**Hand-over after the customer visit: battery walking robot toy**

The customer is a toy importer who wants a walking robot for children of four and up: an armoured soldier in yellow and black, with a blaster in its right hand and a claw for its left. It walks forward with its legs moving in turn, flashes a lamp in its brow and plays firing sounds. There is no remote control. The child poses the head, arms and claw by hand.

**Volume and cost**
- 100,000 a year.
- Factory cost of 6 dollars at most, without cells and box.

**Size and mass**
- 300 mm tall, within 10 mm, to stand with the rest of the range.
- At most 230 mm across the arms, for the shelf carton.
- 650 g with cells.

**Walking**
- At least 35 mm/s on hard indoor floors.
- Must not fall over backward when it faces up a 10° slope.

**Supply**
- Three AA cells, 4.5 V, which the shops sell alongside.
- 1.6 W while walking with sound, and 3 hours on a set.

**Play**
- The head turns at least 25° each way, and the elbows bend at least 70°.
- Arms stay where they are put, the right one with its blaster. The claw holds a pencil or small figure of 20 g.
- Children hold the feet while it walks. That may go on for a minute and must do no harm.
- They also push and pull the legs: 50 N on one foot, from any side, must leave no lasting damage.

**Rules**
- EN 71 and EN 62115. The cells must be reachable only with a tool, and the cover's fastener must stay with the cover.

The customer leaves materials, processes and suppliers to us. He was firm on two points: the cost, and that the legs survive children.

The designer's answer:

**What the legs have to survive**

Walking is the light load. The robot weighs about 7 N, and if it drags a little over a quarter of that, one 50 mm double step costs 1.9 N × 50 mm. Spread over a crank turn, that is 0.015 N·m. The heavy load is the child: 50 N at the floor, 141 mm below the hip, is 7 N·m. The drive is sized for the first, the rods and stops for the second.

**One motor, two legs that shuffle**

Balancing on one leg would need driven ankles and sensors, which 6 dollars won't buy. A motor in each leg doubles motor and gears and needs something to keep the legs in step. So one gearbox turns a shaft with a crank at each end, 180° apart. Each crank pin, on a 3 mm radius, runs in the slot of a lever 25 mm from the hip and swings its leg ±6.9°.

The feet never lift. Each has a tyred wheel with a 17-tooth ratchet and an idle roller. The foot pushed back locks and the other rolls ahead. The wheel can slip back one tooth, 3 mm, before it locks, out of a 25 mm step.

With feet fixed to the legs, 6.9° would lift one end of the 67.5 mm wheelbase by 8 mm. A link inside each leg, as long as from hip to ankle, makes a parallelogram that keeps the sole level.

**126 to 1 in a narrow pelvis**

A 130-size motor turns at about 6,500 rpm under this load. Spur stages of at most 1:3 would need five. A single-start worm on a 20-tooth wheel, then 10:21 and 10:30, gives 126:1 in three. The crank turns at 52 rpm, and 52/60 × 50 mm is 43 mm/s, or 38 with the ratchet's worst slip.

The gears are acetal, module 0.5, in an ABS case 22 mm wide. The first two turn on 2 mm steel pins, the last sits on the 5 mm crank shaft. Cranks and levers run outside the case, on plain moulded bores; ball bearings would add cost for nothing at 52 rpm.

**Held feet and forced legs**

At stall the motor gives 1.8 mN·m, so at a third efficiency the crank sees 0.076 N·m, or about 0.055 on used cells. The output gear therefore drives through four 30° dogs held by a 5.5 N spring. With 10° of friction on the ramps, they slip near 5.5 N × 4.1 mm × tan 40° = 0.019 N·m. With friction of sleeve and mesh I expect 0.02 to 0.04, between walking and stall. A resettable fuse backs it up if the gears jam.

One forced leg slips the clutch until the link rod meets the end of a slot in the thigh, just past the stride. From there the rod, not the crank, takes most of the load.

- Sideways, 50 N puts 7 N·m on the 5 mm hip rod: 575 MPa at the case, and about 670 MPa where it steps down to 4.5 mm.
- On the toe, 50 N × 60/21 loads the link with 143 N, and the 4 mm link rod, 24 mm out from the case, with 550 MPa.
- A push at the sole loads the link rod through slot and link together: 4.8 N·m, 770 MPa.

Plain cold-heading steel would bend, so these rods and the crank shaft are boron bolt steel, hardened and tempered. Lightly loaded pins and axles stay soft.

**Standing on a slope**

The centre of gravity is about 150 mm up. On 10° its line moves 26 mm back, just past the roller at 25.5 mm. A skid under each heel, 0.6 mm off the floor and 38 to 40 mm behind the ankle, catches the robot after 2.4° more, with the line about 33 mm back.

**Shells around their seams**

At 100,000 a year every shell is injection moulded in self-coloured ABS, mostly 1.5 mm thick, and yellow and black parts are separate pieces so that nothing is painted. Most pull straight from a two-plate tool.

The torso splits into front and rear, with the neck and both shoulder axes in the seam, so the halves close round flanged pegs and trap them. A left and right split would put the seam down the chest and leave the shoulder bores whole, so that a flanged peg could not be laid in. One 2.6 × 8 tapping screw serves 43 places, all but the lid's.

**Arms that stay put**

| Axis | Needs | Holds (estimate) |
|---|---|---|
| Shoulder | 105 g at about 90 mm: 0.09 N·m | 0.3 N·m, sixteen notches |
| Right elbow | 80 g at 65 mm: 0.05 N·m | 0.14 N·m new, 0.065 at its lowest |
| Neck, wrist | almost nothing | O-ring friction |
| Claw | 0.2 N | about 1 N at each jaw's tip |

The shoulder's acetal detent frame is 6 mm thick. Beside the elbow's tongue the upper arm has less room than that inside its wall, so the elbow has an O-ring brake instead. The arms stand out only 2°. That moves the fingertips out 5 mm, past the calves, and keeps the width down.

**Cells, sound and wires**

The cells lie side by side in the backpack. The lid's M2.5 screw has a waist that stays in the lid's eye, and turns in a brass insert. A slide switch cuts the positive lead, with a strap behind it against the thumb's push. One board drives a 28 mm speaker and the brow LED; a diode guards against reversed cells.

Four plugs of different sizes can't be swapped. The lamp's pair runs through the hollow neck, and the legs carry no wires.

**Building and opening it**

The gearbox is built first, with cranks, rods and levers. Boots, legs, arms and head are built apart. The rear torso takes switch, contacts, board and gearbox; the legs go on to the levers' hubs, and head and arms are laid in the seam. The speaker is plugged in with the chest held off, then six screws close the torso. The same six, two of them under the lid, open it for repair.

**Check against the brief**

- Height: met, 297 mm. Width: met, about 202 mm over the right elbow guard and left shoulder, and 209 with the claw turned across and open.
- Mass: missed. I estimate 735 g against 650; the 1.5 mm walls are the price of stiff shells. Before release I put it to the buyer whether 735 g will do; if not, the shells above the hips need thinner walls and lose some stiffness; whether they can shed all 85 g that way is still to be worked out.
- Speed: 38 to 43 mm/s by working on fresh cells; to be tested. At 1.2 V a cell it is missed: the motor slows at least as its stall torque falls, and 43 × 0.055/0.076 leaves at most 31 mm/s against 35. The motor's winding or the gear ratio must change.
- Slope: by working it rests on the skid; to be tested.
- Supply: 4.5 V met. 0.35 A gives 1.6 W, and 3 hours take 1.05 Ah; both to be tested.
- Head ±30° and elbows 81°: met.
- Holding arms and 20 g: to be tested. The elbow's O-ring creeps, and its lowest grip is less than a third above the need; if the arm sags, the ring needs more squeeze.
- Held feet: to be tested. The clutch's low end is close to the walking torque; should it slip in plain walking, it gets a stronger spring.
- 50 N on a foot: to be tested, and doubtful. I expect the hip rod to yield near 60 N sideways, at about 800 MPa. The link rod's 770 MPa leaves only some 4% to that, so it has to be made thicker or of a higher strength class. A push at the sole is worst: it presses the link rod into its ABS seat with about 50 MPa, which may mark it. ABS yields at about 45 MPa, so before release the gearbox case must be changed to grip this rod over about twice the present length, which roughly halves the pressure but makes the rod harder to press in. The model still has the present, shorter grip, and the 1.5 mm shell walls.
- Beyond the brief, some 70 N on both feet the same way in mid-stride sets the cranks against each other, so the clutch can't help and the shaft's flats are overloaded. This stays open: I ask the buyer whether the toy must bear it, and if so the cranks need a stronger hold on the shaft.
- Cells behind a tool, captive screw: met. The rest of EN 71 and EN 62115: to be tested.
- Cost: not costed. One motor, plain bores, one shell screw and unpainted parts serve it, but pieces, bought parts and assembly have yet to be priced against the 6 dollars, before any tool is ordered.

design.py (build123d, millimetres) builds the pieces and their assembly, and ends with product, the parts list, where each made piece names the folder of its shop programs. Its other words: bodies: what moves as one, the first standing still; joins: how the copies of a body hold; joints: a tree, each at 0 in the pose drawn; holds_by: the pair that keeps a setting, or hand, or load; flexible: thin and springy; stops: copies that meet at the end of a range; loops: pins that close a linkage; couples: gears, screws, belts and cables; followers: pushed along until they touch; rolls: how it runs on the floor; springs: their two ends; cables: drawn only; order: each copy with the way it comes from, and how far; show: about six seconds of the product at work; along: threaded on before the wire is fixed; bends: pressed aside as the other moves; yearly: how many are made in a year; spec: the ratings, loads, sizes and flows of such a product; turn: leaves its place by turning; drives: what moves each axis; tools: tool points with their payload. Part 1 of 4:

FILE: design.py
"""Walking toy robot: an armoured soldier in yellow and black ABS, driven by one motor from three AA cells.

Every shell is moulded. Its function shapes a skin (what the cavity forms) and a core (the steel that hollows it), both standing on the
parting plane z = 0; the piece is the skin less the core. Limbs lie along x, with y to the front and z to the robot's right.
"""

import math
from bisect import bisect
from functools import cache
from itertools import accumulate

from build123d import *


def both(points):
    """An outline from its half at +y."""
    return [*points, *((x, -y, *r) for x, y, *r in points[::-1] if y)]


def oblong(x0, x1, y0, y1, radius=0):
    return [(x0, y0, radius), (x1, y0, radius), (x1, y1, radius), (x0, y1, radius)]


def slim(rows):
    """Rows (x, half width, top, n) of a body that is symmetric about y = 0."""
    return [(x, -half, half, top, n) for x, half, top, n in rows]


# ---- Axes
HIP_Z = 141  # hip axis above the floor
LEG = 104  # hip to ankle
LEG_Y = 35  # middle of a leg from the middle of the robot
LEAN = 6  # the torso leans forward on the hips
SEAM = 16  # the torso's seam, with the neck and shoulder axes in it, behind the hip
SHOULDER = 80.5  # above the hip, along the torso
ARM_Y = 73.5  # middle of a shoulder
SPLAY = 2  # the arms stand out from the body, so that the hands swing past the calves
ELBOW = 42  # shoulder to elbow
RIGHT_WRIST = 70.5  # elbow to wrist
LEFT_WRIST = 76

CRANK_POSE = 42
SHOULDER_POSE = {"right": 45, "left": 22.5}
ELBOW_POSE, ELBOW_RANGE = {"right": 5, "left": 2}, (0, 81)
NECK_POSE, NECK_RANGE = -20, (-30, 30)
JAW_OPEN = 23

# ---- Mouldings
WALL = 1.5
RIB = 1.0  # at its tip
DRAFT, FINE = 1, 0.6  # degrees on walls; on ribs, bosses and pins
TALL = 70  # higher than any shell
PLAY = 0.1  # a side, between mouldings
RUN, GEAR_RUN = 0.2, 0.15  # on the diameter of a moulded bore that turns on steel; in the gearbox
PEG, FLANGE, PEG_BORE = 14, 18, 8.4  # neck, shoulders and wrist
CORD, PEG_RING, GROOVE_W, SQUEEZE = 1.5, 11.5, 2, 0.3  # O-rings brake the neck, the elbows and the wrist
TIGHT, FIRM = 0.04, 0.09  # on the diameter of a press fit, to which a knurl adds 0.15; of the plain 5 mm fits in knees and cranks
SCRIBE, SCRIBE_FLANK = 0.3, 35  # depth of a panel line, and the slope of its flanks
LEAD = 0.3  # the lead-in chamfer of a peg or bore

# ---- Shell screws. A screw's place is (x, y, how far the boss's end lies under the seam, depth of its pilot hole).
SCREW_D, SCREW_L, SCREW_HEAD, SCREW_HEAD_H = 2.6, 8, 4.9, 2.16  # tapping screw 2.6 x 8
PILOT, CLEAR, BOSS, WELL, COLUMN, SEAT = 2.1, 2.8, 5.5, 5.6, 8.2, 3
SPIGOT, SPIGOT_H = 4.4, 1.5  # on each boss: it locates the other half
DOWEL, DOWEL_H = 2.2, 2.5

# ---- Legs: x down from the hip, y forward. Rows are (x, y0, y1, top, n).
THIGH = [(-24, -4, 5, 6, 3), (-22, -10, 10.5, 9.5, 3.2), (-17, -17, 17, 13, 3.6), (-9, -22.5, 22, 16, 4), (0, -24, 23.5, 17, 4),
         (12, -23.5, 21.5, 17, 4), (25, -23, 18, 16.2, 4), (38, -22, 15.5, 15.1, 4), (60.5, -21, 12.2, 14.5, 4)]
THIGH_INNER = (3.5, 6, 10.5, 14, 15, 15, 14.9, 14.5, 14)  # the tops of those rows toward the pelvis
LOBE, LOBE_D, LOBE_OUT, LOBE_IN = (-3.5, -24.3), 26, 6.5, 12.6  # covers the link's upper eye
THIGH_PANEL = oblong(26, 39, -23.8, -21.5)
THIGH_SCREWS = [(55, 1, 0, 12)]
THIGH_PEGS, THIGH_PEG, THIGH_SOCKET = [(47, -13.5), (47, 6.5)], 5, (10.2, 13.4)  # the shin's pegs, pressed into sockets in the thigh up to their shoulders
HIP_RING, HIP_RING_DEPTH = 10, 3  # a recess round the hip's screw
HIP_SEAT, HIP_FLOOR = 10, 1.8  # the lever's hub ends here, inside the outer half
SHIN = [(10, -24, 25.5, 17, 4.5), (38, -25, 22, 17.1, 4.5), (50, -26, 20.5, 17.2, 4.5), (64, -28, 19, 17.6, 4.5), (76, -30, 21, 19, 4.5),
        (88, -32, 24.6, 22, 4.2), (97, -34, 29, 24.5, 4), (108, -35, 31, 25, 4), (121, -35, 31, 25, 4)]
CALF = [(46, -23, -4, 15, 2.3), (50, -31, 0, 19.6, 2.4), (58, -37.6, 4, 23.5, 2.5), (70, -41.3, 6, 25.3, 2.5),
    (82, -40.3, 4, 24.8, 2.5), (94, -35.5, -2, 22, 2.5), (101, -31, -8, 15, 2.4)]
CALF_STRIP = [(45, -28, -14, 12, 7), (52, -34, -14, 12, 7), (60, -39.7, -14, 11.5, 7), (70, -42.5, -14, 11.5, 7),
    (82, -41.5, -14, 11.5, 7), (100, -35, -14, 12.5, 7)]
CALF_RIBS, CALF_RIB_END = (61, 70, 80), -16
SHIN_SIDE = [(13, 40), (13, 22.8), (28, 19.5, 12), (38.5, 15, 10), (42, 2, 20), (40, -50), (92, -50), (100, -16, 8),
    (118.5, -10, 13), (118.5, 10, 13), (101, 21, 8), (96, 27, 4), (96, 40)]
SHIN_SCREWS = [(74, -28, 0, 20), (79, 12, 0, 17)]
ANKLE_DISC, ANKLE_HUB, ANKLE_OUT = 21, 13, 28
ANKLE_PANEL = [(104, -8), (95, -8, 6), (82, 6, 4), (93, 13, 10), (104, 12, 3)]
SHIN_TAB = [(89.5, 24), (89.5, 25.9), (95.8, 29), (95.8, 27)]
KNEE_AT, KNEE_TILT = (10, 26), 7  # the knee pad's seam
KNEE = slim([(0, 7.5, 2.5, 2.6), (4, 10.5, 6, 2.5), (12, 14.5, 8.8, 2.2), (21, 18.4, 10.2, 2), (35, 19.4, 10, 2), (47, 19.3, 7.8, 2.1), (54, 18.8, 4.6, 2.5)])
KNEE_EAR = [(5, 20, 53), (0.5, 20, 53), (-3, 26, 51.5), (-7, 30, 50), (-12, 31.5, 49.5), (-16.5, 33, 48), (-19, 35.5, 45.5), (-20, 38.5, 42.5)]  # (z, x0, x1)
KNEE_DISC, KNEE_DISC_D = (40.5, -11.5), 12
KNEE_PEGS, KNEE_PEG = (14, 44), 3
INSERT = [(19, 4), (47, 4), (47, 12), (44.5, 24), (19, 24)]
INSERT_RIBS, INSERT_RIM, INSERT_DOWEL = (24, 29.7, 35.4, 41.1), 1.4, (33, 11)
LINK_AT = (-21.5, 4)  # the levelling link's upper pivot from the hip: forward, up
LINK_W, LINK_T, LINK_WEB, LINK_EYE, LINK_BOW = 9, 6.4, 1.8, 8, 7.2
LINK_FUNNEL, LINK_FORKS, LINK_GAP = 1.4, (20, 38), 0.4  # forks in the thigh hold the upper eye's funnel before its rod
HIP_ROD, LINK_ROD, ROD, PIN = 5, 4, 3, 2  # steel rods and pins
ANKLE_PIN_L, LINK_PIN_L, LINK_ROD_POINT = 48, 22, 1
HIP_OVERRUN = 0.2  # of the link rod in the thigh's slot, from the end of the stride to the hip's stop

# ---- Feet: x forward from the ankle, y outward, z from the seam between boot and sole
SOLE_TOP, SOLE_H, SOLE_RIM, SOLE_WALL = 10.5, 9, 1.4, 2
BOOT = [(-40.5, 28.5, 15), (-8, 28.5), (-6, 27), (16, 27), (18, 28.7), (46, 28.7, 30), (60.5, 23, 10), (60.5, -20, 10), (46, -26, 30), (-40.5, -26, 15)]
BOOT_BAND = 11.5
HEEL = [(z, oblong(x, 20 - z / 20, -y, y, r)) for z, x, y,
    r in ((7, -36.5, 22.6, 16), (17, -35, 22, 16), (25, -32, 20.6, 15), (32, -29, 18.4, 13), (39, -26.5, 15.8, 11))]
TOE = [(8, 55.5, 20.6), (15, 52, 19.8), (21, 47, 19), (25.5, 40.5, 18.2), (28.3, 31, 17.5)]  # (z, front, half width)
TOE_STRIP, TOE_BARS = 9, [(32, 29.3), (35.2, 28.6), (38.4, 27.6), (41.6, 26.2), (44.8, 24.2)]
TOE_GRILLE, TOE_LINE = oblong(29.3, 47.2, -6, 6), (48.6, 50.5, 52.5, 54, 55)
WAIST, WAIST_Z = (-6, 17, 23), 9  # the band is lower under the ankle: from x, to x, from y
LUGS, LUG_Y = (-30, -17, 30.5, 46), 28.2
ARCH = (-6.5, 18.5)
SKID, SKID_H = oblong(-40.4, -37.6, -8, 10), 0.9  # under the heel: it catches the robot on a 10 degree slope
FOOT_SCREWS = [(-11.5, -12.5, 18, 16), (-11.5, 12.5, 18, 16), (23.3, 0, 10, 16)]
WHEEL_D, WHEEL_W, WHEEL_X, ROLLER_X, PAWL_X = 16, 18, 42, -25.5, 30.5
AXLE_L, TYRE_SEAT, TYRE_W, TYRE_RIBS = 27, 12, 10, 6
TYRE_AT, PAWL_ANGLE, PAWL_LIFT, PAWL_STOP = -3.8, 140, 16, (3.9, 7.2, 6.2)
RATCHET_TEETH, RATCHET_ROOT, RATCHET_TIP, RATCHET_W = 17, 5.7, 6.7, 4

# ---- Torso: x up from the hip, z from the seam. Rows are (x, half width, front, rear, n).
CHEST = [(49.5, 32, 39, 19, 3), (53, 39.5, 46, 22, 3.1), (59, 45, 51, 24, 3.1), (67, 48.4, 54, 25.5, 3.1), (77, 49.8, 55, 26, 3), (87, 48.9, 51, 26, 2.9),
         (95, 45, 43, 25, 2.8), (102, 37, 31, 24, 2.7), (105.5, 28, 21, 22, 2.7)]
PELVIS = [(-22, 12, 28, 10, 4), (-19, 17, 35, 15, 4.5), (-12, 19, 40, 18.5, 5), (0, 19.3, 43.5, 20.5, 6), (10, 19.8, 44.5, 21.3, 6), (17, 23, 44.6, 21.6, 5),
          (22, 28, 44.7, 21.6, 4.2), (25, 33, 44.8, 21.5, 3.6), (27.5, 36, 44.9, 21.4, 3.2), (31, 36.9, 45, 21.3, 3.2), (59, 37.5, 46, 21.3, 3.2)]
BELT = [(25.2, 37.6, 36, 22.4, 3), (26.4, 39.8, 38, 23.8, 3), (29.6, 39.8, 38, 23.8, 3), (30.6, 38, 36.5, 22.4, 3)]
SHOULDER_FACE = 50.6
CHEST_LINES, CHEST_LINE_END = ((76, 0), (83.5, 8)), 46  # (x in the middle, rise at the ends)
PELVIS_LINES = {True: (3, -3, -9, -14, -18), False: (6, 2, -2, -6, -9)}  # down the middle, in front and behind
SOUND_SLOTS = [(79.3, 5.7), (72.6, 10.6)]  # (x, half length)
CHEST_RIVETS = [(63.8, 31.5), (64.3, 38.8), (59, 34.6)]
NECKLINE, NECKLINE_FLOOR = both([(112, 24), (97, 22, 20), (87, 10, 12)]), ((84, 51.5), (105.5, 18.5))
BELLY_WINDOW = both([(4.6, 0), (7.5, 8), (26, 18.5), (31, 19.5), (31, 56), (56, 56), (54.5, 36), (52.3, 24.5, 5), (62, 18, 10), (68.6, 10, 12)])
LEDGE, LEDGE_Y = 12, 22.4  # carries the belly panel
BELLY = slim([(3, 36.3, 31, 2.7), (30, 37, 32, 2.7), (58, 37.5, 34.5, 2.7), (70, 37.6, 37, 2.7)])
BADGE = slim([(53.5, 9, 36.5, 4), (56, 16, 38.5, 4), (61, 19.5, 40, 4), (71, 20, 41.5, 4)])
BELLY_PLATE = both([(6.5, 6), (26, 16.5), (54.5, 11.5)])
BELLY_LINES = [[(53, 22), (44, 26.5), (32, 21.5)], [(52, 15), (32, 19)]]
FLANK_RIVETS = (36.5, 46.5)
BELLY_SCREWS = [(43, -26.5, 0, 20), (43, 26.5, 0, 20)]
CROTCH, CROTCH_SCREW = oblong(-31.3, -19, -4.9, 4.9, 4.6), (-26.5, 0, 0, 15)
TORSO_SCREWS = [(96.5, -37.3, 0, 20), (96.5, 37.3, 0, 20), (33.5, -28.6, 0, 9.5), (33.5, 28.6, 0, 9.5), (-12.5, 0, 16, 20), CROTCH_SCREW]
COLLAR, COLLAR_WALL, COLLAR_SLOPE = slim([(99, 33, 33.4, 2.2), (111, 32.3, 32.4, 2.2), (123, 31.3, 31, 2.2)]), 2, ((109, 0), (123, 22))
DECK = 106.1
PACK, PACK_TOP = oblong(26.6, 106, -34.2, 34.2, 1.5), 45
PACK_ROOM = both([(28.4, 32.5), (100, 32.5), (103.8, 26.5)])
PACK_BUMPS = (66, 77.5, 89)
LID_SEAT = PACK_TOP - WALL
LID = oblong(27.6, 101.5, -31.1, 31.1, 1)
LID_SCREW, LID_HOOKS, HOOK = 17.6, (-17, 17), 1.3
LID_SCREW_L, LID_THREAD, LID_WAIST, LID_EYE = 10, 4, 1.8, 2.1  # a captive M2.5: its thread is driven through the lid's eye, and its waist turns there
INSERT_D, INSERT_L = 3.5, 4  # brass heat-set insert M2.5, drawn at the size of its hole; its knurl stands proud of that and melts in
INSERT_TOP = PACK_TOP - LID_SCREW_L + INSERT_L + 0.2  # above it the thread runs free before it meets the lid
LID_TUBE = [(49, 13, 23, 3.5, 2.2), (52, 10, 26, 7.8, 2.2), (58, 8.5, 27.5, 9.8, 2.2), (80, 8, 28, 10.1, 2.2), (100, 8, 28, 10.1, 2.2)]
LID_RINGS = [85.5 + 2.2 * k for k in range(7)]
BUTTRESS = both([(30, 13), (16, 9.5, 4), (11.5, 4, 4)])
CELL_D, CELL_L, CELL_PIP, CELL_PITCH = 14.3, 50.3, 1.2, 15  # AA cell, IEC LR6
CELLS = ((CELL_PITCH, 1), (0, -1), (-CELL_PITCH, 1))  # (y, the end that plus points to)
CELL_X, WELL_L, WELL_W, WELL_FLOOR = 66, 57, 46.4, 27.8  # the well for three AA cells
CONTACT_T, CONTACT_H, CONTACT_LEG, CONTACT_LEG_AT = 0.3, 15.4, 2, 5
CONTACT_TAG, CONTACT_RELIEF, CONTACT_GAP, CONTACT_BARB = 4.5, 0.5, 0.02, 0.4
TONGUE_W, TONGUE_ROOT, TONGUE_BEND, TONGUE_R = 4, 13, 22, 1.2
SWITCH_AT, SWITCH_TOP, KNOB_L, KNOB_W = (79.5, -39.9), 19.7, 6.2, 5.2
SWITCH_L, SWITCH_W, SWITCH_H, SWITCH_TRAVEL, SWITCH_LEVER, SWITCH_PITCH = 12.7, 6.9, 8, 4, (4, 3, 4), 4.7  # slide switch
STRAP_W, STRAP_T, STRAP_Y, STRAP_PITCH = 5.2, 3, 2.3, 19.2  # a strap behind the switch, beside its pins, takes the thumb's push
STRAP_SCREWS = [(SWITCH_AT[0] + way * STRAP_PITCH / 2, SWITCH_AT[1] + STRAP_Y) for way in (1, -1)]
DETENT_L, DETENT_H, DETENT_W, DETENT_LEAF, DETENT_Y, DETENT_PRELOAD = 32, 21.3, 6, 1.5, 26.8, 0.2
NOTCHES, NOTCH_DEPTH, NOTCH_SLOPE = 16, 0.6, 35  # round each shoulder peg's flange
NECK_LUG, LUG_W, STOP_RIB = 16, 6, 2.2
FORK_X, FORK_Y = 72.5, 16.5  # a fork guides the wires at each side of the gearbox
SPEAKER_X, SPEAKER_Z = 76.5, 36
SPEAKER_D, SPEAKER_H, SPEAKER_RIM, SPEAKER_RIM_H, SPEAKER_TRAY, SPEAKER_FLOOR, SPEAKER_CUP, SPEAKER_VENT = 28, 5, 2, 0.6, 2.6, 22, 13.5, 2.2
BOARD_L, BOARD_W, BOARD_T, BOARD_X, BOARD_Z, BOARD_HOLES = 26, 42, 1.6, 54, 19, (-17, 17)
BOARD_KEY, BOARD_KEY_D = (-9.6, -2.6), 2.5  # a peg through this hole lets the board in one way only
BOARD_PLUGS = {"supply": (-8.5, -16.5, 2.5), "motor": (8.5, -16.5, 2), "speaker": (8.5, 16.5, 1.5),
    "lamp": (-8.5, 16.5, 1.25)}  # (x, y, pitch): JST XH, PH, ZH and Molex PicoBlade sockets, so that each plug fits only its own

# ---- Head: as the torso, about the neck axis
SKULL = [(107.6, 19, 21, 19, 2.3), (120, 22, 24, 21.3, 2.3), (132, 22.2, 26, 21.6, 2.3), (141, 19.9, 25.5, 18.8, 2.2),
    (148, 16, 23.4, 14, 2.1), (153, 10.8, 18.6, 8.2, 2.1), (155.6, 4.6, 11, 3, 2.1)]
JAW = slim([(107, 22, 36.5, 2.4), (114, 22.3, 36.5, 2.4), (119.5, 21.2, 33.5, 2.4)])
NAPE = slim([(106.8, 23.8, 23, 2.3), (116, 24, 23.4, 2.3), (124, 23.8, 23.2, 2.3)])
VISOR = slim([(118, 14.5, 31, 2.7), (124, 17, 34.2, 2.7), (133.5, 17.6, 34.8, 2.7)])
BROW = [(-1, both([(131.4, 17.8), (146.3, 17.8), (151.6, 14)])), (14, both([(131.7, 17.5), (146, 17.5), (151.2, 13.7)])),
    (41, both([(132.3, 11.8), (141.8, 11.8), (143.2, 10.6)]))]
LAMP_X, LENS_W, LENS_H, LENS_STEM, LED_D = 137.8, 17, 7, 6, 3
LENS_BEZEL = oblong(133.4, 141.9, -10, 10, 1.2)
EARS = oblong(106.6, 124, -25.3, 25.3, 2)
MOUTH_X, MOUTH_H, MOUTH_ENDS = 111, 4.2, (5.3, 19.5)  # ends: from the middle, from the seam
HEAD_SCREWS = [(143.5, 0, 0, 21), (114, 0, 10, 18)]
NECK_FLANGE, NECK_RING = (99.4, 101.6), 104.7

# ---- Upper arm: x from the shoulder, y toward the torso, z to the front or rear. Rows are (x, half width, front, rear, n).
BALL_D, BALL_FRONT = 48, 20.5
CAP_X, CAP_D = -24.7, 29
ARM = [(12, 14.6, 16.3, 18.5, 5), (30, 14.3, 16.1, 18.8, 5), (39, 14, 15.1, 18.8, 5), (47, 13.8, 13.2, 18.3, 5),
    (53, 13.5, 9.5, 16.8, 5), (56.2, 13.2, 3.5, 13.5, 5)]
SHIELD = [(-17, 8, 3), (-17, -8, 3), (-8, -15, 8), (10, -15.5, 10), (17.5, 0, 14), (10, 15.5, 10), (-8, 15, 8)]
SHOULDER_PLATE, SHOULDER_RIVETS = both([(-17, 9, 1), (-6, 6.5, 1)]), [(-13.5, -4.2), (-13.5, 4.2), (-9, 0)]
BARRELS, BARREL_Y, BARREL_D, BARREL_HOOD, BARREL_Z = (-6, 6.5), -20.6, 6.4, 10, 8  # each stands in a scoop, on a hood that runs out to the rear
ARM_SCREWS = [(-14, 0, 0, 17), (18.5, 0, 0, 13)]
TONGUE_D, TONGUE_T, TONGUE_TAIL, TONGUE_END, ELBOW_PEG = 26, 13, 16, 31, 7  # the elbow link
ELBOW_BRAKE, ELBOW_RING, ELBOW_CHEEK = PEG_RING + 0.3, 7.6, 3  # an O-ring is stretched on the link's outer peg, this far from the middle, and squeezed in the cheek
ELBOW_SQUEEZE = 0.4  # of that O-ring, which holds the forearm's weight
ARM_RIB_TIP = 0.5  # the upper arm's ribs end short of the seam, so that the halves close on their rims
WRIST_RING, WRIST_BEARING, WRIST_WALL = -0.9, 3.8, 2.5

# ---- Forearms and hands: x from the elbow, y to the front
FOREARM_START, ELBOW_SCREW = 15, (22, 0, 0, 16)
ELBOW_STOPS = [(14.1, -12.6, -9), (13.9, 12.5, 15.5)]  # (x, y0, y1): pads that meet the upper arm when straight and when bent
RIGHT_FOREARM = [(-11.5, 4, 17, 8, 2.6), (-8, 10.5, 20, 12, 2.6), (0, 17.5, 23.5, 16, 2.6), (12, 22.2, 26, 19, 2.6),
    (26, 23.8, 26, 19.5, 2.7), (42, 23, 23.6, 19, 2.8),
                 (55, 20.8, 19.8, 17, 3), (64, 19, 17.3, 15.5, 3.2), (RIGHT_WRIST, 18.4, 16.5, 15, 3.4)]  # (x, half width, outer, inner, n)
GUARD_Z = 15  # the elbow guard's edge clears the upper arm
GUARD_DISC, FOREARM_RIBS = (13, 20, 12), (30, 35.5, 41)
GUARD_PLATE = both([(41, 21.6), (59, 23), (59, 11.5), (50.5, 8.5)])
GUARD_TAB = both([(52.6, 6.5), (58, 8.8)])
INNER_PLATE, INNER_PANEL = both([(31, 19.5), (50, 18.5), (56, 10)]), both([(33, 10), (43, 8.5), (45.5, 6)])
INNER_VENTS, INNER_VENT_Y = (44, 46.6, 49.2), (11.5, 16)
RIGHT_DOWELS = [(58, -12), (58, 12)]
LEFT_FOREARM = [(FOREARM_START, 16.5, 15.5, 14.5, 3), (20, 19.6, 18.5, 16.5, 2.8), (30, 21.2, 20.5, 17.5, 2.7), (42, 21, 20.3, 17.5, 2.7), (52, 19.6, 19.2, 17, 2.8)]
CUFF = [(47, 17.8, 17.8, 15.6, 3.2), (60, 17, 16.5, 15, 3.3), (LEFT_WRIST, 15.7, 15, 14.4, 3.5)]
KEEL, KEEL_SCREW = [(54, -14), (54, -22, 1), (69, -24, 2), (74, -19, 1), (74, -12)], (48, -23.3, 0, 7.5)
KEEL_CROSS = [((60.5, -18.8), (69.5, -22)), ((60.5, -21.2), (69.5, -18))]
RIB_FRAME, RIB_WINDOW, CUFF_LINES = oblong(22.5, 44.5, -19, 17), oblong(25.5, 41.5, -16.5, 14), (-8, 8)
FIST = [(RIGHT_WRIST + 0.2, -19, 1.5), (94, -21, 3), (98, -3, 20), (94, 14.5, 3), (RIGHT_WRIST + 0.2, 14.5, 1.5)]
FINGERS = [(-15.8, 101.5), (-7.6, 105.5), (0.8, 106.5), (9.2, 103.5)]  # (y, tip)
FIST_SCREW = (80, -6, 0, 11)
FIST_DOWELS = [(91, 3)]
BLASTER_AT = (80.5, 34)  # its hub; the rest is measured from there
COWL = [(-26, 12, 29, 8, 3), (-12, -2, 29.5, 12, 3.4), (20, -4, 29.7, 12.4, 3.4), (38, -6, 30, 13, 3.4), (52, -2, 28.5, 12.2, 3), (63, 5, 25, 9, 2.6)]
COWL_SIDE = [(-24.5, 26.5), (-24.5, 35), (-7, 35), (-4.5, 27), (8.5, 12, 1), (24, 12, 1), (33, 26), (35, 35), (62, 35),
    (62, 23.5), (43, 1.5, 10), (33, -2.5, 6), (27, 5), (12.4, 5), (8, 11, 6), (0, 13.6, 10), (-8, 11)]
HANDLE = [(-19, 26), (-9, 37.5, 8), (9, 37.5, 12), (22, 26), (17, 26), (7.5, 34.3, 9), (-7.5, 34.3, 5), (-14.5, 26)]
COWL_LINE = [(-13.5, 26), (-9.5, 20.5), (-4.5, 20.5), (-0.5, 15)]
COWL_RIVET, HOOD_RIBS, COWL_PEGS = (34.5, 7), (38.5, 43, 47.5), [(-6, 18), (46, 15)]
BARREL_SIDE = [(-11, 1), (51, 1), (51, 32), (-11, 32)]
STOCK = [(-41, -9), (-33, -9.5), (-30, -7), (-8, -7), (-8, 15), (-22, 15), (-27, 22), (-41, 22)]
STOCK_WINDOW = [(-33.5, -2.5), (-29.5, 0.5), (-29.5, 12.5), (-33.5, 15.5)]
RAIL = [(8, 4), (8, -4), (30, -4), (36, -9, 2), (47, -8, 2), (52, -3, 1), (52, 6)]
RAIL_RIVETS, GRIP_LINE = [(33, -3.6), (37.2, -6.6), (45.8, -5.8), (49.4, -1.8)], -15.5
MUZZLE_Y, MUZZLE = 11.5, [(44, 8.2), (57, 8.2), (57.3, 7.7), (57.8, 8.2), (61, 8.2), (66.5, 5.6)]
TIP_BORE = 2.4
HUB_D, HUB_RING, HUB_CAP, HUB_CAP_Z = 25, 19, 14, 11
GRIP = oblong(-10, 10.5, -19.3, -5)
TANG_L, TANG_W, TANG_DEEP, TANG_WALL, TANG_FLANGE = 15, 14, 15, 2.4, 2.2  # hollow; it bears in the fist's wall and in a rib, and its flange traps it
BLASTER_POCKETS = [(oblong(-39.8, -35, -7.5, 20.5), 3.6), (oblong(-28, -24.4, -5.5, 16), 3.6),
    ([(9.5, -2.5), (30.5, -2.5), (36.5, -7.4), (46.5, -6.5), (50, -2.5), (50, 0), (44, 6), (9.5, 6)], 4)]  # in stock and rail
BLASTER_SCREWS = [(-16, 5, 0, 6.5), (40, 13, 0, 8.5)]
CLAW_BASE, CLAW_TOP = oblong(0.3, 23, -16.5, 16.5, 3.5), 14.5  # from the wrist
JAW_PIVOT, JAW_PEG, JAW_T, CLAW_SCREW = (14, 9), 3.8, 11, (16, 0, 0, 11)
CLAW_JAW = [(-10.5, -2), (-10.5, 1.6), (-3, 3.6), (3, 3.6), (9, 4.6), (21, 10.4), (34.5, -0.6), (34.5, -8.98),
    (30.3, -8.98), (30.3, -2.8), (20.4, 5.4), (9.5, 0.1), (3, -3.6), (-3, -3.6), (-5, -2)]
JAW_WAIST = [(14.5, -1), (29, -4), (36, 4), (20, 14), (10.5, 8)]  # thinner between root and tip
CLAW_SPRING_L = 2 * (JAW_PIVOT[1] + CLAW_JAW[0][1])
CLAW_SPRING, CLAW_SPRING_X = (0.5, 5.2, 10, 22), -8  # wire, outside, coils, free length; behind the pivots

# ---- Drive, all: x forward and y up from the hip, along the torso; z to the robot's right
MODULE, BACKLASH, SHIFT = 0.5, 0.1, 0.3
PINION, WORM_WHEEL, SECOND_WHEEL, OUTPUT_WHEEL = 10, 20, 21, 30  # teeth; with the single-start worm 126:1
CRANK_Y, CRANK_R, CRANK_PIN, CRANK_D, JOURNAL = 25, 3, 5, 13, 8
CRANK_SHAFT, CRANK_FLAT = 5, 4  # its diameter, and across the flat at each end
SECOND_Y = CRANK_Y + MODULE * (PINION + OUTPUT_WHEEL) / 2 + BACKLASH
FIRST_Y = SECOND_Y + MODULE * (PINION + SECOND_WHEEL) / 2 + BACKLASH
WORM_D, WORM_L, WORM_AT = 5.2, 8.4, 1.9  # pitch diameter, length, from the motor's face
MOTOR_X, MOTOR_Y = -(MODULE * WORM_WHEEL + WORM_D) / 2 - BACKLASH, 49.9
MOTOR_D, MOTOR_FLATS, MOTOR_L, MOTOR_SHAFT, MOTOR_SHAFT_L, MOTOR_BOSS = 20.1, 15.1, 25, 2, 9, 6.1  # 130-size can
KNURL_Z, KNURL_D, KNURL_RIBS = (3.5, 8), MOTOR_SHAFT + 0.15, 20  # the straight knurl of the motor's shaft bites into the worm
CASE_H, CASE_BACK, CASE_TOP = 11, -20.5, MOTOR_Y + MOTOR_L + 1.8
CASE = [(7.5, -7, 5), (10.3, 18), (10.3, 48), (13.5, 53, 3), (13.5, CASE_TOP, 3), (CASE_BACK, CASE_TOP, 3), (CASE_BACK, 16),
    (-28.2, 10, 3), (-28.2, -2.5, 3), (-11, -7, 5)]
ROD_GRIP = 3  # of each rod, at both outer walls of the case
CASE_SCREWS = [(-9, 11, 0, 8.5), (-12.5, 30, 0, 8.5), (9.3, 60, 0, 8.5)]
CASE_EAR, CASE_EAR_AT = 82, -17.5  # the ear that is screwed to the torso
GEAR_PIN_L, CRANK_SHAFT_L, HIP_ROD_L, LINK_ROD_L = 18, 29.4, 72, 79
HIP_ROD_END, HIP_ROD_STEP = 4.5, 14.5  # the hip rod is stepped, so that a drafted bore fits it at both ends of the lever's hub
OUTPUT_Z, CLUTCH_Z, CRANK_Z = (1.6, 4.6, 7), (7, 8.7), (8.8, 13.3, 15.9)
LEVER_Z, SLOT_Z, LEVER_RAMP = (13.6, 16.6), (16.2, 19.2), (12.5, 18)  # the lever is cranked outward to pass over its crank
WORM_WHEEL_Z, SECOND_WHEEL_Z, PINION_TOPS = (-1.6, 1), (1.4, 3.6), (4, 7.2)
MOTOR_TAGS = 0.33 * MOTOR_D
CLUTCH_SPRING_L = OUTPUT_Z[0] + CRANK_Z[0]
DOGS, DOG_H, DOG_W, DOG_R, DOG_RAMP = 4, 0.6, 3, (3.2, 5), 30  # the ramps rise at this angle from the gear's face
CLUTCH_SPRING = (0.6, 6.8, 6, 16.4)  # wire, outside, coils, free length: 5.5 N seated, 6.1 N on the dogs' crests
HUB, HUB_FLAT, HUB_ROUND, HUB_START, HUB_SHOULDER = 11.4, 9, 12.6, CASE_H + 0.3, 19.8  # the lever's hub, keyed beyond its shoulder
SWING = [end * math.degrees(math.asin(CRANK_R / CRANK_Y)) for end in (-1, 1)]  # of each leg


# ======== Features

def tan(degrees):
    return math.tan(math.radians(degrees))


def polar(radius, degrees):
    return radius * math.cos(math.radians(degrees)), radius * math.sin(math.radians(degrees))


def flipped(points):
    return [(x, -y, *r) for x, y, *r in points]


def outline(points, z=0, inset=0):
    """A closed wire at height z through corners (x, y) or (x, y, radius), drawn in by inset."""
    spots = [Vector(p[0], p[1], z) for p in points]
    way = math.copysign(1, sum(a.cross(b).Z for a, b in zip(spots, spots[1:] + spots[:1])))
    corners = []
    for k, p in enumerate(spots):
        a, b = (p - spots[k - 1]).normalized(), (spots[(k + 1) % len(spots)] - p).normalized()
        turn, along = a.cross(b).Z, 1 + a.dot(b)
        p = p + Vector(0, 0, way).cross(a + b) * (inset / along)
        radius = max(points[k][2] - inset * math.copysign(1, turn * way), 0.2) if points[k][2:] and points[k][2] else 0
        reach = radius * abs(turn) / along
        corners.append([p - a * reach, p + (b - a).normalized() * (math.hypot(radius, reach) - radius), p + b * reach] if radius else [p])
    edges = []
    for corner, following in zip(corners, corners[1:] + corners[:1]):
        edges += [Edge.make_three_point_arc(*corner)] if corner[1:] else []
        edges.append(Edge.make_line(corner[-1], following[0]))
    return Wire(edges)


def pad(points, z0, z1, draft=DRAFT, bevel=0, inset=0, blend=0):
    """An outline extruded from z0 to z1. It narrows upward by draft (widens, if negative); its top edge has a bevel or a blend."""
    levels = [(z0, 0), (z1 - bevel, 0), (z1, bevel)] if bevel else [(z0, 0), (z1, 0)]
    solid = Solid.make_loft([outline(points, z, inset + more + (z - z0) * tan(draft)) for z, more in levels], ruled=True)
    return solid.fillet(blend, solid.faces().sort_by(Axis.Z)[-1].edges()) if blend else solid


def rib(x0, x1, y0, y1, tip=0):
    """A rib that hangs from a shell's roof down to tip."""
    return pad(oblong(x0, x1, y0, y1), tip, TALL, -FINE)


def post(x, y, d, z0, z1, draft=FINE):
    plane, top = Plane((x, y, z0)).rotated((0, 0, 37)), d / 2 - (z1 - z0) * tan(draft)
    return Solid.make_cone(d / 2, top, z1 - z0, plane) if draft else Solid.make_cylinder(d / 2, z1 - z0, plane)


def stud(x, y, d, z0, z1, blend=None):
    """A post with a blended top edge; without a blend named, a rivet's dome."""
    solid = post(x, y, d + 2 * (z1 - z0) * tan(DRAFT), z0, z1, DRAFT)
    return solid.fillet(blend or 0.44 * d, solid.faces().sort_by(Axis.Z)[-1].edges())


def roll(profile, origin=(0, 0, 0), axis=(1, 0, 0)):
    """Points (along, radius) revolved about a level axis."""
    origin, axis = Vector(origin), Vector(axis)
    rim = [(profile[0][0], 0), *profile, (profile[-1][0], 0)]
    return Solid.revolve(Face(Wire.make_polygon([origin + axis * s - Vector(0, 0, r) for s, r in rim])), 360, Axis(origin, axis))


def spun(x, y, profile):
    """Points (z, radius) revolved about an upright axis."""
    return Pos(x, y) * Rot(0, 0, 37) * Rot(0, -90, 0) * roll(profile)


def peg(x, y, d, tip, root):
    """A straight peg with a lead-in at its tip."""
    return spun(x, y, [(tip, d / 2 - LEAD), (tip + math.copysign(LEAD, root - tip), d / 2), (root, d / 2)])


def bore(x, y, d, mouth, floor, lead=LEAD):
    """A straight hole with a lead-in at its mouth."""
    way = math.copysign(1, floor - mouth)
    return spun(x, y, [(mouth - way * 0.1, d / 2 + lead + 0.1), (mouth + way * lead, d / 2), (floor, d / 2)])


def through(x, y, d, z0, z1, lead=LEAD):
    """A hole with a lead-in at both faces."""
    return spun(x, y, [(z0 - 0.1, d / 2 + lead + 0.1), (z0 + lead, d / 2), (z1 - lead, d / 2), (z1 + 0.1, d / 2 + lead + 0.1)])


def groove(at):
    """An O-ring's groove, as points of a peg's profile."""
    root = PEG / 2 + PLAY - CORD + SQUEEZE
    return [(at - GROOVE_W / 2 - 0.05, PEG / 2), (at - GROOVE_W / 2, root), (at + GROOVE_W / 2, root), (at + GROOVE_W / 2 + 0.05, PEG / 2)]


def row_at(rows, x):
    """(y0, y1, top, n) at x, on curves that pass through the rows and never overshoot them."""
    x = min(max(x, rows[0][0]), rows[-1][0])
    k = min(bisect([r[0] for r in rows], x), len(rows) - 1) - 1
    rates = [[(v - u) / (b[0] - a[0]) for u, v in zip(a[1:], b[1:])] for a, b in zip(rows, rows[1:])]
    slopes = [rates[0], *([2 * p * q / (p + q) if p * q > 0 else 0 for p, q in zip(a, b)] for a, b in zip(rates, rates[1:])), rates[-1]]
    h = rows[k + 1][0] - rows[k][0]
    t = (x - rows[k][0]) / h
    return [(1 + 2 * t) * (1 - t) ** 2 * a + t * (1 - t) ** 2 * h * p + t * t * (3 - 2 * t) * b + t * t * (t - 1) * h * q
            for a, b, p, q in zip(rows[k][1:], rows[k + 1][1:], slopes[k], slopes[k + 1])]


def section(x, y0, y1, top, n, lean, tilt=0):
    """An arch across x, from just under the parting to top. n: 2 an ellipse, 3 full, 6 nearly square. Its sides lean in, and its plane tilts."""
    y, half, high = (y0 + y1) / 2, (y1 - y0) / 2, top + 0.5
    lean = min(lean * high, 0.5 * half)
    turns = [k * math.pi / 200 for k in range(201)]
    rise = [math.sin(t) ** (2 / n) if 0 < k < 200 else 0 for k, t in enumerate(turns)]
    fine = [((half - lean * r) * math.copysign(abs(math.cos(t)) ** (2 / n), math.cos(t)), high * r) for t, r in zip(turns, rise)]
    run = [0, *accumulate(math.dist(a, b) for a, b in zip(fine, fine[1:]))]
    spots = [(bisect(run, s := run[-1] * k / 16) - 1, s) for k in range(1, 16)]
    points = [fine[0], *([a + (b - a) * (s - run[i]) / (run[i + 1] - run[i]) for a, b in zip(fine[i], fine[i + 1])] for i, s in spots), fine[-1]]
    points = [Vector(x + tilt * h, y + v, h - 0.5) for v, h in points]
    ways = [Vector(way * high * tilt, -lean, way * high).normalized() * (run[-1] / 16) for way in (1, -1)]
    return Wire([Edge.make_spline(points, ways, parameters=list(range(17)), scale=False), Edge.make_line(points[-1], points[0])])


def body(rows, wall=0, past=(False, False), count=14):
    """A smooth half body along x through rows (x, y0, y1, top, n). With wall, the room inside it, which runs past the ends named."""
    x0, x1 = rows[0][0] + (-1 if past[0] else wall), rows[-1][0] - (-1 if past[1] else wall)

    def inside(x):
        near = [(row_at(rows, x + wall * t / 4), wall * math.sqrt(1 - t * t / 16)) for t in (range(-4, 5) if wall else [0])]
        return x, max(r[0] + w for r, w in near), min(r[1] - w for r, w in near), min(r[2] - w for r, w in near), row_at(rows, x)[3]

    fine = [r for k in range(121) if (r := inside(x0 + (x1 - x0) * k / 120))[2] - r[1] > 2 and r[3] > 0.8]
    run = [0, *accumulate(math.hypot(b[0] - a[0], max(abs(v - u) for u, v in zip(a[1:4], b[1:4]))) for a, b in zip(fine, fine[1:]))]
    spots = [(min(bisect(run, s := run[-1] * k / (count - 1)), len(run) - 1) - 1, s) for k in range(count)]
    even = [inside(fine[i][0] + (fine[i + 1][0] - fine[i][0]) * (s - run[i]) / (run[i + 1] - run[i])) for i, s in spots]
    tilts = [tan(DRAFT) * (1 - 2 * (r[0] - x0) / (x1 - x0)) for r in even]
    return Solid.make_loft([section(*r, tan(1.5 * DRAFT), tilt) for r, tilt in zip(even, tilts)])


def surface(rows, x, y):
    """How high a body is at (x, y)."""
    y0, y1, top, n = row_at(rows, x)
    return top * (1 - abs((2 * y - y0 - y1) / (y1 - y0)) ** n) ** (1 / n)


def rivet(rows, x, y, d, high):
    return stud(x, y, d, max(surface(rows, x, y) - 10, -1), surface(rows, x, y) + high)


def above(a, b, lower=0):
    """All that lies above the line from a to b, both (x, z), across the whole width."""
    along = Vector(b[0] - a[0], 0, b[1] - a[1]).normalized()
    plane = Plane((a[0], 0, a[1]), x_dir=along, z_dir=(-along.Z, 0, along.X))
    return plane * Solid.make_box(300, 300, 100, Plane((-150, -150, -lower)))


def band(rows, x, wide, high):
    """A raised band round a body."""
    arches = []
    for along, out, tilt in ((-0.5, -0.4, 1), (-0.25, high, 1), (0.25, high, -1), (0.5, -0.4, -1)):
        y0, y1, top, n = row_at(rows, x + along * wide)
        arches.append(section(x + along * wide, y0 - out, y1 + out, top + out, n, tan(1.5 * DRAFT), tilt * min(tan(DRAFT), wide / top / 6)))
    return Solid.make_loft(arches, ruled=True)


def grown(rows, by):
    return [(x, y0 - by, y1 + by, top + by, n) for x, y0, y1, top, n in rows]


def relief(rows, points, high):
    """A raised panel on a body, within an outline."""
    return body(grown(rows, high), count=12) & pad(points, -1, 40, FINE)


def stroke(a, b, wide):
    """The outline of a bar with round ends from a to b."""
    along = (Vector(b) - Vector(a)).normalized() * (wide / 2)
    across = Vector(-along.Y, along.X)
    return [(p.X, p.Y, 0.45 * wide) for p in (Vector(a) - along - across, Vector(b) + along - across, Vector(b) + along + across, Vector(a) - along + across)]


def scribed(solid, points, straight=False):
    """A fine V groove in a solid's top, along a smooth line through points (x, y), or from corner to corner."""
    if straight:
        points = [points[0], *(tuple(Vector(a) + (Vector(b) - Vector(a)) * k / 3)[:2] for a, b in zip(points, points[1:]) for k in (1, 2, 3))]
    hits = [max(solid.find_intersection_points(Axis((x, y, 0), (0, 0, 1))), key=lambda hit: hit[0].Z) for x, y in points]
    sections = []
    for k, (at, out) in enumerate(hits):
        across = (hits[min(k + 1, len(hits) - 1)][0] - hits[max(k - 1, 0)][0]).cross(out).normalized() * (2 * SCRIBE / tan(SCRIBE_FLANK))
        sections.append(Wire.make_polygon([at - out * SCRIBE, at + out * SCRIBE + across, at + out * SCRIBE - across]))
    return Solid.make_loft(sections, ruled=straight)


def mound(levels, wall=0):
    """A smooth loft upward through (z, outline). With wall, the room inside it."""
    return Solid.make_loft([outline(points, z - wall * (k + 1) / len(levels), wall) for k, (z, points) in enumerate(levels)])


def parting():
    """The core's steel under the parting plane."""
    return Solid.make_box(400, 400, 60, Plane((-200, -200, -60)))


def wells(screws):
    """Cut from the skin of the half that the screws go in by."""
    return [s for x, y, low, _ in screws for s in (post(x, y, WELL, SEAT - low, TALL, -FINE), post(x, y, CLEAR, -low - 1, SEAT - low + 1, 0))]


def columns(screws):
    """The walls round those wells, each with a socket for the boss's spigot."""
    return [post(x, y, COLUMN, -low, TALL, -FINE) - bore(x, y, SPIGOT + 2 * PLAY, -low, SPIGOT_H - low) for x, y, low, _ in screws]


def pilots(screws):
    """Steel for a socket or pilot hole that lies outside the room; columns or bosses then trim it."""
    return [post(x, y, BOSS - 0.15, -1, deep + 1, 0) for x, y, _, deep in screws]


def bosses(screws):
    """Screw bosses of the other half, with spigot and pilot hole."""
    return [post(x, y, BOSS, low, TALL, -FINE) + peg(x, y, SPIGOT, low - SPIGOT_H, low + 1) - post(x, y, PILOT, low - 2, low + deep)
        for x, y, low, deep in screws]


def dowels(places):
    return [post(x, y, SPIGOT - 0.6, 0, TALL, -FINE) + peg(x, y, DOWEL, -DOWEL_H, 1) for x, y in places]


def sockets(places, deep):
    return [post(x, y, SPIGOT, 0, TALL, -FINE) - bore(x, y, DOWEL - TIGHT, 0, DOWEL_H + 0.3) - post(x, y, DOWEL - 0.2, 0, deep) for x, y in places]


def stock():
    """Plastic under the parting plane, from which pockets in the core form spigots, pegs and lugs."""
    return Solid.make_box(380, 380, 55, Plane((-190, -190, -55.2)))


def hollowed(skin, core, *slides):
    with BuildPart() as shell:
        add(skin)
        add(core, mode=Mode.SUBTRACT)
        for slide in slides:
            add(slide, mode=Mode.SUBTRACT)
    return shell.part


# ======== Legs and feet

def link_offset():
    """From hip or ankle to the link's pivots: forward, up."""
    place = Vector(LINK_AT[0], 0, LINK_AT[1]).rotate(Axis.Y, LEAN)
    return place.X, place.Z


def hip_key(y, play=0):
    """The lever's keyed hub at y from the robot's middle, as an outline."""
    less = (y - HUB_SHOULDER) * tan(FINE) - play
    return oblong(-HUB / 2 + less, HUB / 2 - less, -HUB_FLAT / 2 + less, HUB_FLAT / 2 - less, 2.6)


def rod_slot():
    """The link rod swings in this slot of the inner half, whose ends are the hip's stops; a collar lines it. Both."""
    back, up = link_offset()
    radius, across = math.hypot(back, up), LINK_ROD / 2 + 0.25
    along = polar(radius, SWING[1])[1] + LINK_ROD / 2 + HIP_OVERRUN
    slot = oblong(radius - PLAY - across, radius - PLAY + across, -along, along, across - 0.05)
    turn = Rot(0, 0, math.degrees(math.atan2(back, -up)))
    return turn * pad(slot, -1, 20, FINE, inset=-(LOBE_IN + 1) * tan(FINE)), turn * pad(slot, LINK_T / 2 + LINK_GAP, TALL, -FINE, inset=-1.3)


def link_forks():
    """They brace the link sideways, and leave it only the room that the stride needs.."""
    back, up = link_offset()
    middle, half = back + LINK_BOW, LINK_W / 2 + polar(up, SWING[1])[1] + LINK_GAP
    return [rib(x - RIB / 2, x + RIB / 2, -30, middle + half + 3)
        - pad(oblong(x - 2, x + 2, middle - half, middle + half), -1, LINK_T / 2 + LINK_GAP, 2, inset=-0.1) for x in LINK_FORKS]


@cache
def thigh_half(outer):
    rows = THIGH if outer else [(x, y0, y1, top, n) for (x, y0, y1, _, n), top in zip(THIGH, THIGH_INNER)]
    lobe, (low, face), (slot, collar) = LOBE_OUT if outer else LOBE_IN, THIGH_SOCKET, rod_slot()
    keyed = Rot(0, 0, -LEAN)
    with BuildPart() as skin:
        add(body(rows, count=16))
        add([stud(*LOBE, LOBE_D, -1, lobe, 1.2), pad(THIGH_PANEL, -1, 7), stock()])
        add([cut for x, y in THIGH_PEGS for cut in (post(x, y, THIGH_PEG + 2.6, face, 20, -DRAFT), bore(x, y, THIGH_PEG - FIRM, face, low - 1))],
            mode=Mode.SUBTRACT)
        if outer:
            add([*wells([(0, 0, SEAT - HIP_SEAT - HIP_FLOOR, 0), *THIGH_SCREWS]), post(0, 0, HIP_RING, surface(rows, 0, 0) - HIP_RING_DEPTH, 20, -DRAFT)],
                mode=Mode.SUBTRACT)
        else:
            add([keyed * pad(hip_key(LEG_Y, PLAY / 2), -0.7, 20, -FINE), keyed * pad(hip_key(LEG_Y - 14, PLAY / 4), 14, 16, -30)], mode=Mode.SUBTRACT)
    with BuildPart() as core:
        add([parting(), body(rows, WALL, (False, True), 16), post(*LOBE, LOBE_D - 2 * WALL, -1, lobe - WALL, DRAFT)])
        add([*link_forks(), *(post(x, y, THIGH_PEG + 3.2, low, TALL, -FINE) for x, y in THIGH_PEGS)], mode=Mode.SUBTRACT)
        add(keyed * pad(hip_key(HUB_SHOULDER), 0, TALL, -FINE, inset=-1.4), mode=Mode.SUBTRACT)  # socket for the lever's hub
        add(columns(THIGH_SCREWS) if outer else bosses(THIGH_SCREWS), mode=Mode.SUBTRACT)
        if outer:
            add([keyed * pad(hip_key(LEG_Y - 1, PLAY / 2), -1, HIP_SEAT, FINE), keyed * pad(hip_key(LEG_Y, 2 * LEAD), -LEAD, 2 * LEAD, 45)])
        else:
            add(collar, mode=Mode.SUBTRACT)
            add(slot)
    return skin.part, core.part

@cache
def shin_half(outer):
    (low, face), recess = THIGH_SOCKET, ANKLE_OUT - (0.8 if outer else 2.2)
    with BuildPart() as skin:
        add([body(SHIN, count=16), body(CALF), body(CALF_STRIP)])
        add([band(CALF, x, 4, 1.3) & pad(oblong(40, 100, -50, CALF_RIB_END), 10, 40) for x in CALF_RIBS])
        add([relief(SHIN[3:], ANKLE_PANEL, 0.5), pad(SHIN_TAB, -1, 4.5, FINE)])
        add(pad(SHIN_SIDE, -2, 40), mode=Mode.INTERSECT)
        add([stud(LEG, 0, ANKLE_DISC, 20, ANKLE_OUT, 1.6), stock()])
        add([post(LEG, 0, ANKLE_HUB, recess, 40, -3), *([] if outer else wells(SHIN_SCREWS))], mode=Mode.SUBTRACT)
    with BuildPart() as core:
        add([parting(), body(SHIN, WALL, (True, True), 16), body(CALF, WALL), body(CALF_STRIP, WALL, (False, True))])
        add(post(LEG, 0, ANKLE_DISC - 2 * WALL, 15, recess - WALL))
        add(post(LEG, 0, 7, 21.4, TALL, -FINE), mode=Mode.SUBTRACT)
        add([post(x, y, THIGH_PEG + 2.2, face, TALL, -FINE) + peg(x, y, THIGH_PEG, low, face + 1) - post(x, y, THIGH_PEG / 2, low - 1, face + 2)
            for x, y in THIGH_PEGS], mode=Mode.SUBTRACT)
        add(bosses(SHIN_SCREWS) if outer else columns(SHIN_SCREWS), mode=Mode.SUBTRACT)
        add(bore(LEG, 0, ROD + RUN, 21.4, ANKLE_PIN_L / 2 + 0.3))  # the ankle pin's socket
        add([knee_place() * post(x, 0, KNEE_PEG + 1.5 * PLAY, -5, 2, 0) for x in KNEE_PEGS])
    return skin.part, core.part


def knee_place():
    return Pos(*KNEE_AT) * Rot(0, 0, -KNEE_TILT) * Rot(-90, 0, 0)


@cache
def knee_pad():
    wide = KNEE[4][2]
    with BuildPart() as skin:
        add([body(KNEE), pad(both([(1.5, 5.5), (11, 4.5)]), 0.5, 10.2, 2) - above((1, 5), (7, 9.6)), stock()])
        add([pad(side, WALL, 20, -DRAFT) for side in (INSERT, flipped(INSERT))], mode=Mode.SUBTRACT)
        add([post(INSERT_DOWEL[0], way * INSERT_DOWEL[1], DOWEL + PLAY, -1, 3, 0) for way in (1, -1)], mode=Mode.SUBTRACT)
    with BuildPart() as core:
        add(body(KNEE, WALL))
        add([pad(side, -1, 20, -DRAFT, inset=-1.2) for side in (INSERT, flipped(INSERT))], mode=Mode.SUBTRACT)
        add(parting())
        add([post(x, 0, KNEE_PEG, -3, TALL, -FINE) for x in KNEE_PEGS], mode=Mode.SUBTRACT)
        for way in (1, -1):  # the ears that lie on the shin's sides
            add(Solid.make_loft([outline(oblong(x0, x1, way * (wide - 2.2 - z * tan(DRAFT)), way * (wide - 0.3 + z * tan(FINE))), z)
                for z, x0, x1 in KNEE_EAR[::-1]], ruled=True), mode=Mode.SUBTRACT)
    discs = [roll([(wide - 0.9, KNEE_DISC_D / 2), (90, KNEE_DISC_D / 2)], (KNEE_DISC[0], 0, KNEE_DISC[1]), (0, way, 0)) for way in (1, -1)]
    return skin.part, core.part, *discs


@cache
def knee_insert():
    rows = [(x, y0 + 0.3, y1 - 0.3, top - 0.5 - WALL, n) for x, y0, y1, top, n in KNEE]
    with BuildPart() as skin:
        add([body(rows), *(band(rows, x, 4.4, 0.55) for x in INSERT_RIBS)])
        add(body(grown(rows, 0.75)) - pad(INSERT, -2, 20, -FINE, inset=INSERT_RIM + 0.1))
        add(pad(INSERT, -2, 20, inset=PLAY), mode=Mode.INTERSECT)
        add(stock())
    with BuildPart() as core:
        add(body(rows, WALL) & pad(INSERT, -2, 20, inset=1.4))
        add(parting())
        add(post(*INSERT_DOWEL, SPIGOT - 0.6, 0, TALL, -FINE) + peg(*INSERT_DOWEL, DOWEL, -WALL, 1), mode=Mode.SUBTRACT)
    return skin.part, core.part


def toe_cap(half=None, more=0):
    return [(z + more * k / 4, oblong(8 + k / 4 + more, x + more * (1 - k / 4), -(half - k / 4 if half else y), half - k / 4 if half else y, 1.2 if half else 3.5))
        for k, (z, x, y) in enumerate(TOE)]


def saddles():
    """Where the three axles of a foot lie: (x, y) of each end."""
    return [(x, way * (AXLE_L / 2 - 1.7)) for x in (ROLLER_X, PAWL_X, WHEEL_X) for way in (1, -1)]


@cache
def boot():
    ankle, (back, up) = HIP_Z - LEG - SOLE_TOP, link_offset()
    strip, waist = mound(toe_cap(TOE_STRIP, 1.1)), [oblong(*WAIST[:2], way * WAIST[2], way * 35) for way in (1, -1)]
    eye, cheek, seat, boss, end = ankle + up, LINK_T / 2 + LINK_GAP, LINK_EYE / 2 + RUN, ROD / 2 + 1.3, LINK_PIN_L / 2
    with BuildPart() as skin:
        add([pad(BOOT, -1, BOOT_BAND, 2, bevel=2.2), mound(HEEL), mound(toe_cap())])
        add(strip.cut(pad(TOE_GRILLE, 18, 35, -DRAFT), scribed(strip, [(x, 0) for x in TOE_LINE])))
        add([pad(oblong(x - 1, x + 1, -7, 7), 19, z, 2) for x, z in TOE_BARS])
        add([pad(notch, WAIST_Z, 13, -8) for notch in waist], mode=Mode.SUBTRACT)
        add([*(stud(x, LUG_Y + 0.6, 4.6, -1, 5.6) for x in LUGS), stock()])
        add(pad(oblong(-6, 13, -11, 11, 4), 34, 50, -DRAFT), mode=Mode.SUBTRACT)  # saves weight under the shin
        add([pad(oblong(back - seat, back + 10, -cheek, cheek), eye, 50, -FINE), roll([(-cheek, seat), (cheek, seat)], (back, 0, eye), (0, 1, 0))],
            mode=Mode.SUBTRACT)  # the link goes in here, and its eye finds a round seat
    with BuildPart() as core:
        add([parting(), pad(BOOT, -1, BOOT_BAND - WALL, 2, bevel=1.4, inset=WALL), mound(HEEL, WALL), mound(toe_cap(), WALL)])
        add([*bosses(FOOT_SCREWS), *(pad(notch, WAIST_Z - WALL, 12, -8, inset=-1.2) for notch in waist)], mode=Mode.SUBTRACT)
        add([rib(back - boss, back + boss, -25, 25, eye - boss), rib(back - boss + 0.2, back + boss - 0.2, -cheek - WALL, cheek + WALL, eye - seat - 1.2)],
            mode=Mode.SUBTRACT)  # bosses carry the link pin right up to the link
        add([post(x, y, 4, WHEEL_D / 2 + PIN / 2 + PLAY / 2 - SOLE_TOP, TALL, -FINE) for x, y in saddles()],
             mode=Mode.SUBTRACT)  # these carry the weight to the axles
        add([post(PAWL_X + PAWL_STOP[0], way * PAWL_STOP[1], 2.4, WHEEL_D / 2 + PAWL_STOP[2] - SOLE_TOP, TALL, -FINE) for way in (1, -1)],
             mode=Mode.SUBTRACT)  # the pawl can't fall over backward
    slides = [roll([(15, (ROD + RUN) / 2), (90, (ROD + RUN) / 2)], (0, 0, ankle), (0, way, 0)) for way in (1, -1)]
    blind = roll([(-end, (ROD - TIGHT) / 2), (end, (ROD - TIGHT) / 2), (end + 0.5, ROD / 2 + 0.2), (90, ROD / 2 + 1)], (back, 0, eye), (0, -1, 0))
    return skin.part, core.part, *slides, blind


@cache
def sole():
    axle = SOLE_TOP - WHEEL_D / 2
    screws = [(x, y, low, 0) for x, y, low, _ in FOOT_SCREWS]
    with BuildPart() as skin:
        add([pad(BOOT, -1, SOLE_H, 2, bevel=0.8, inset=-SOLE_RIM), *(stud(x, LUG_Y, 7.6, -1, SOLE_H - 0.2, 0.8) for x in LUGS),
             pad(SKID, SOLE_H - 0.5, SOLE_H + SKID_H, bevel=0.4), stock()])
        add([pad(oblong(*ARCH, -40, 40), 2.4, 20, -3), *wells(screws)], mode=Mode.SUBTRACT)
        add([pad(oblong(x - 6.8, x + 6.8, -WHEEL_W / 2 - 0.2, WHEEL_W / 2 + 0.2), SOLE_H - WALL - 0.2, 20, 0) for x in (ROLLER_X, WHEEL_X)],
             mode=Mode.SUBTRACT)
    with BuildPart() as core:
        add(pad(BOOT, -1, SOLE_H - WALL, 2, inset=SOLE_WALL - SOLE_RIM))
        add(pad(oblong(*ARCH, -40, 40), 2.4 - WALL, 20, -3, inset=-WALL), mode=Mode.SUBTRACT)
        add(parting())
        add(columns(screws), mode=Mode.SUBTRACT)
        for x, y in saddles():
            way = math.copysign(1, y)
            add(rib(x - 2.4, x + 2.4, way * (WHEEL_W / 2 + 0.4), way * (AXLE_L / 2 + 1.4), axle - PIN / 2), mode=Mode.SUBTRACT)
            add(pad(oblong(x - PIN / 2 - PLAY, x + PIN / 2 + PLAY, way * 8, way * (AXLE_L / 2 + 0.2)), 1, axle + PIN / 2 + PLAY / 2, 0))
    return skin.part, core.part


@cache
def make_thigh_outer_right():
    return hollowed(*thigh_half(True))


@cache
def make_thigh_inner_left():
    return hollowed(*thigh_half(False))


def make_thigh_outer_left():
    return mirror(make_thigh_outer_right(), Plane.XY)


def make_thigh_inner_right():
    return mirror(make_thigh_inner_left(), Plane.XY)


@cache
def make_shin_outer_right():
    return hollowed(*shin_half(True))


@cache
def make_shin_inner_left():
    return hollowed(*shin_half(False))


def make_shin_outer_left():
    return mirror(make_shin_outer_right(), Plane.XY)


def make_shin_inner_right():
    return mirror(make_shin_inner_left(), Plane.XY)


def make_knee_pad():
    return hollowed(*knee_pad())


@cache
def make_knee_insert_left():
    return hollowed(*knee_insert())


def make_knee_insert_right():
    return mirror(make_knee_insert_left(), Plane.XZ)


@cache
def make_boot_left():
    return hollowed(*boot())


def make_boot_right():
    return mirror(make_boot_left(), Plane.XZ)


@cache
def make_sole_right():
    return hollowed(*sole())


def make_sole_left():
    return mirror(make_sole_right(), Plane.XZ)


# ======== Torso and head

def side_of(rows, front):
    return [(x, -half, half, fore if front else rear, n) for x, half, fore, rear, n in rows]


def trunk(front, wall=0):
    """Pelvis, chest and shoulder sockets of one torso half, or the rooms in them."""
    sockets = roll([(wall - SHOULDER_FACE, 8), (wall - SHOULDER_FACE + 0.1, 11.5 - wall), (SHOULDER_FACE - wall - 0.1, 11.5 - wall), (SHOULDER_FACE - wall, 8)],
        (SHOULDER, 0, 0), (0, 1, 0))
    return [body(side_of(PELVIS, front), wall, count=34), body(side_of(CHEST, front), wall, count=16), sockets]


def panel_lines(front):
    pelvis, chest, _ = trunk(front)
    across = [polar(1, angle)[1] for angle in range(-90, 91, 10)]
    return [scribed(pelvis, [(x, 0) for x in PELVIS_LINES[front]]),
        *(scribed(chest, [(x + rise * t * t, CHEST_LINE_END * t) for t in across]) for x, rise in CHEST_LINES if front)]


def belt(front):
    return Solid.make_loft([section(*row, tan(1.5 * DRAFT), tan(FINE) * (1 if k < 2 else -1)) for k, row in enumerate(side_of(BELT, front))], ruled=True)


def bearings():
    """Half bores for the neck and for both shoulder pegs."""
    return [roll([(100, PEG / 2 + PLAY), (107, PEG / 2 + PLAY)]),
        *(roll([(DETENT_Y, PEG / 2 + PLAY), (60, PEG / 2 + PLAY)], (SHOULDER, 0, 0), (0, way, 0)) for way in (1, -1))]


def neck_rib():
    """Lengthens the neck's bearing down to the flange."""
    return rib(NECK_FLANGE[1] + 0.3, 104.6, -9.8, 9.8)


def shoulder_ribs(x0, x1):
    """The shoulder pegs' inner bearings, behind which their flanges are trapped."""
    return [rib(x0, x1, way * (DETENT_Y + DETENT_W + 0.4), way * (DETENT_Y + DETENT_W + 0.4 + WALL)) for way in (1, -1)]
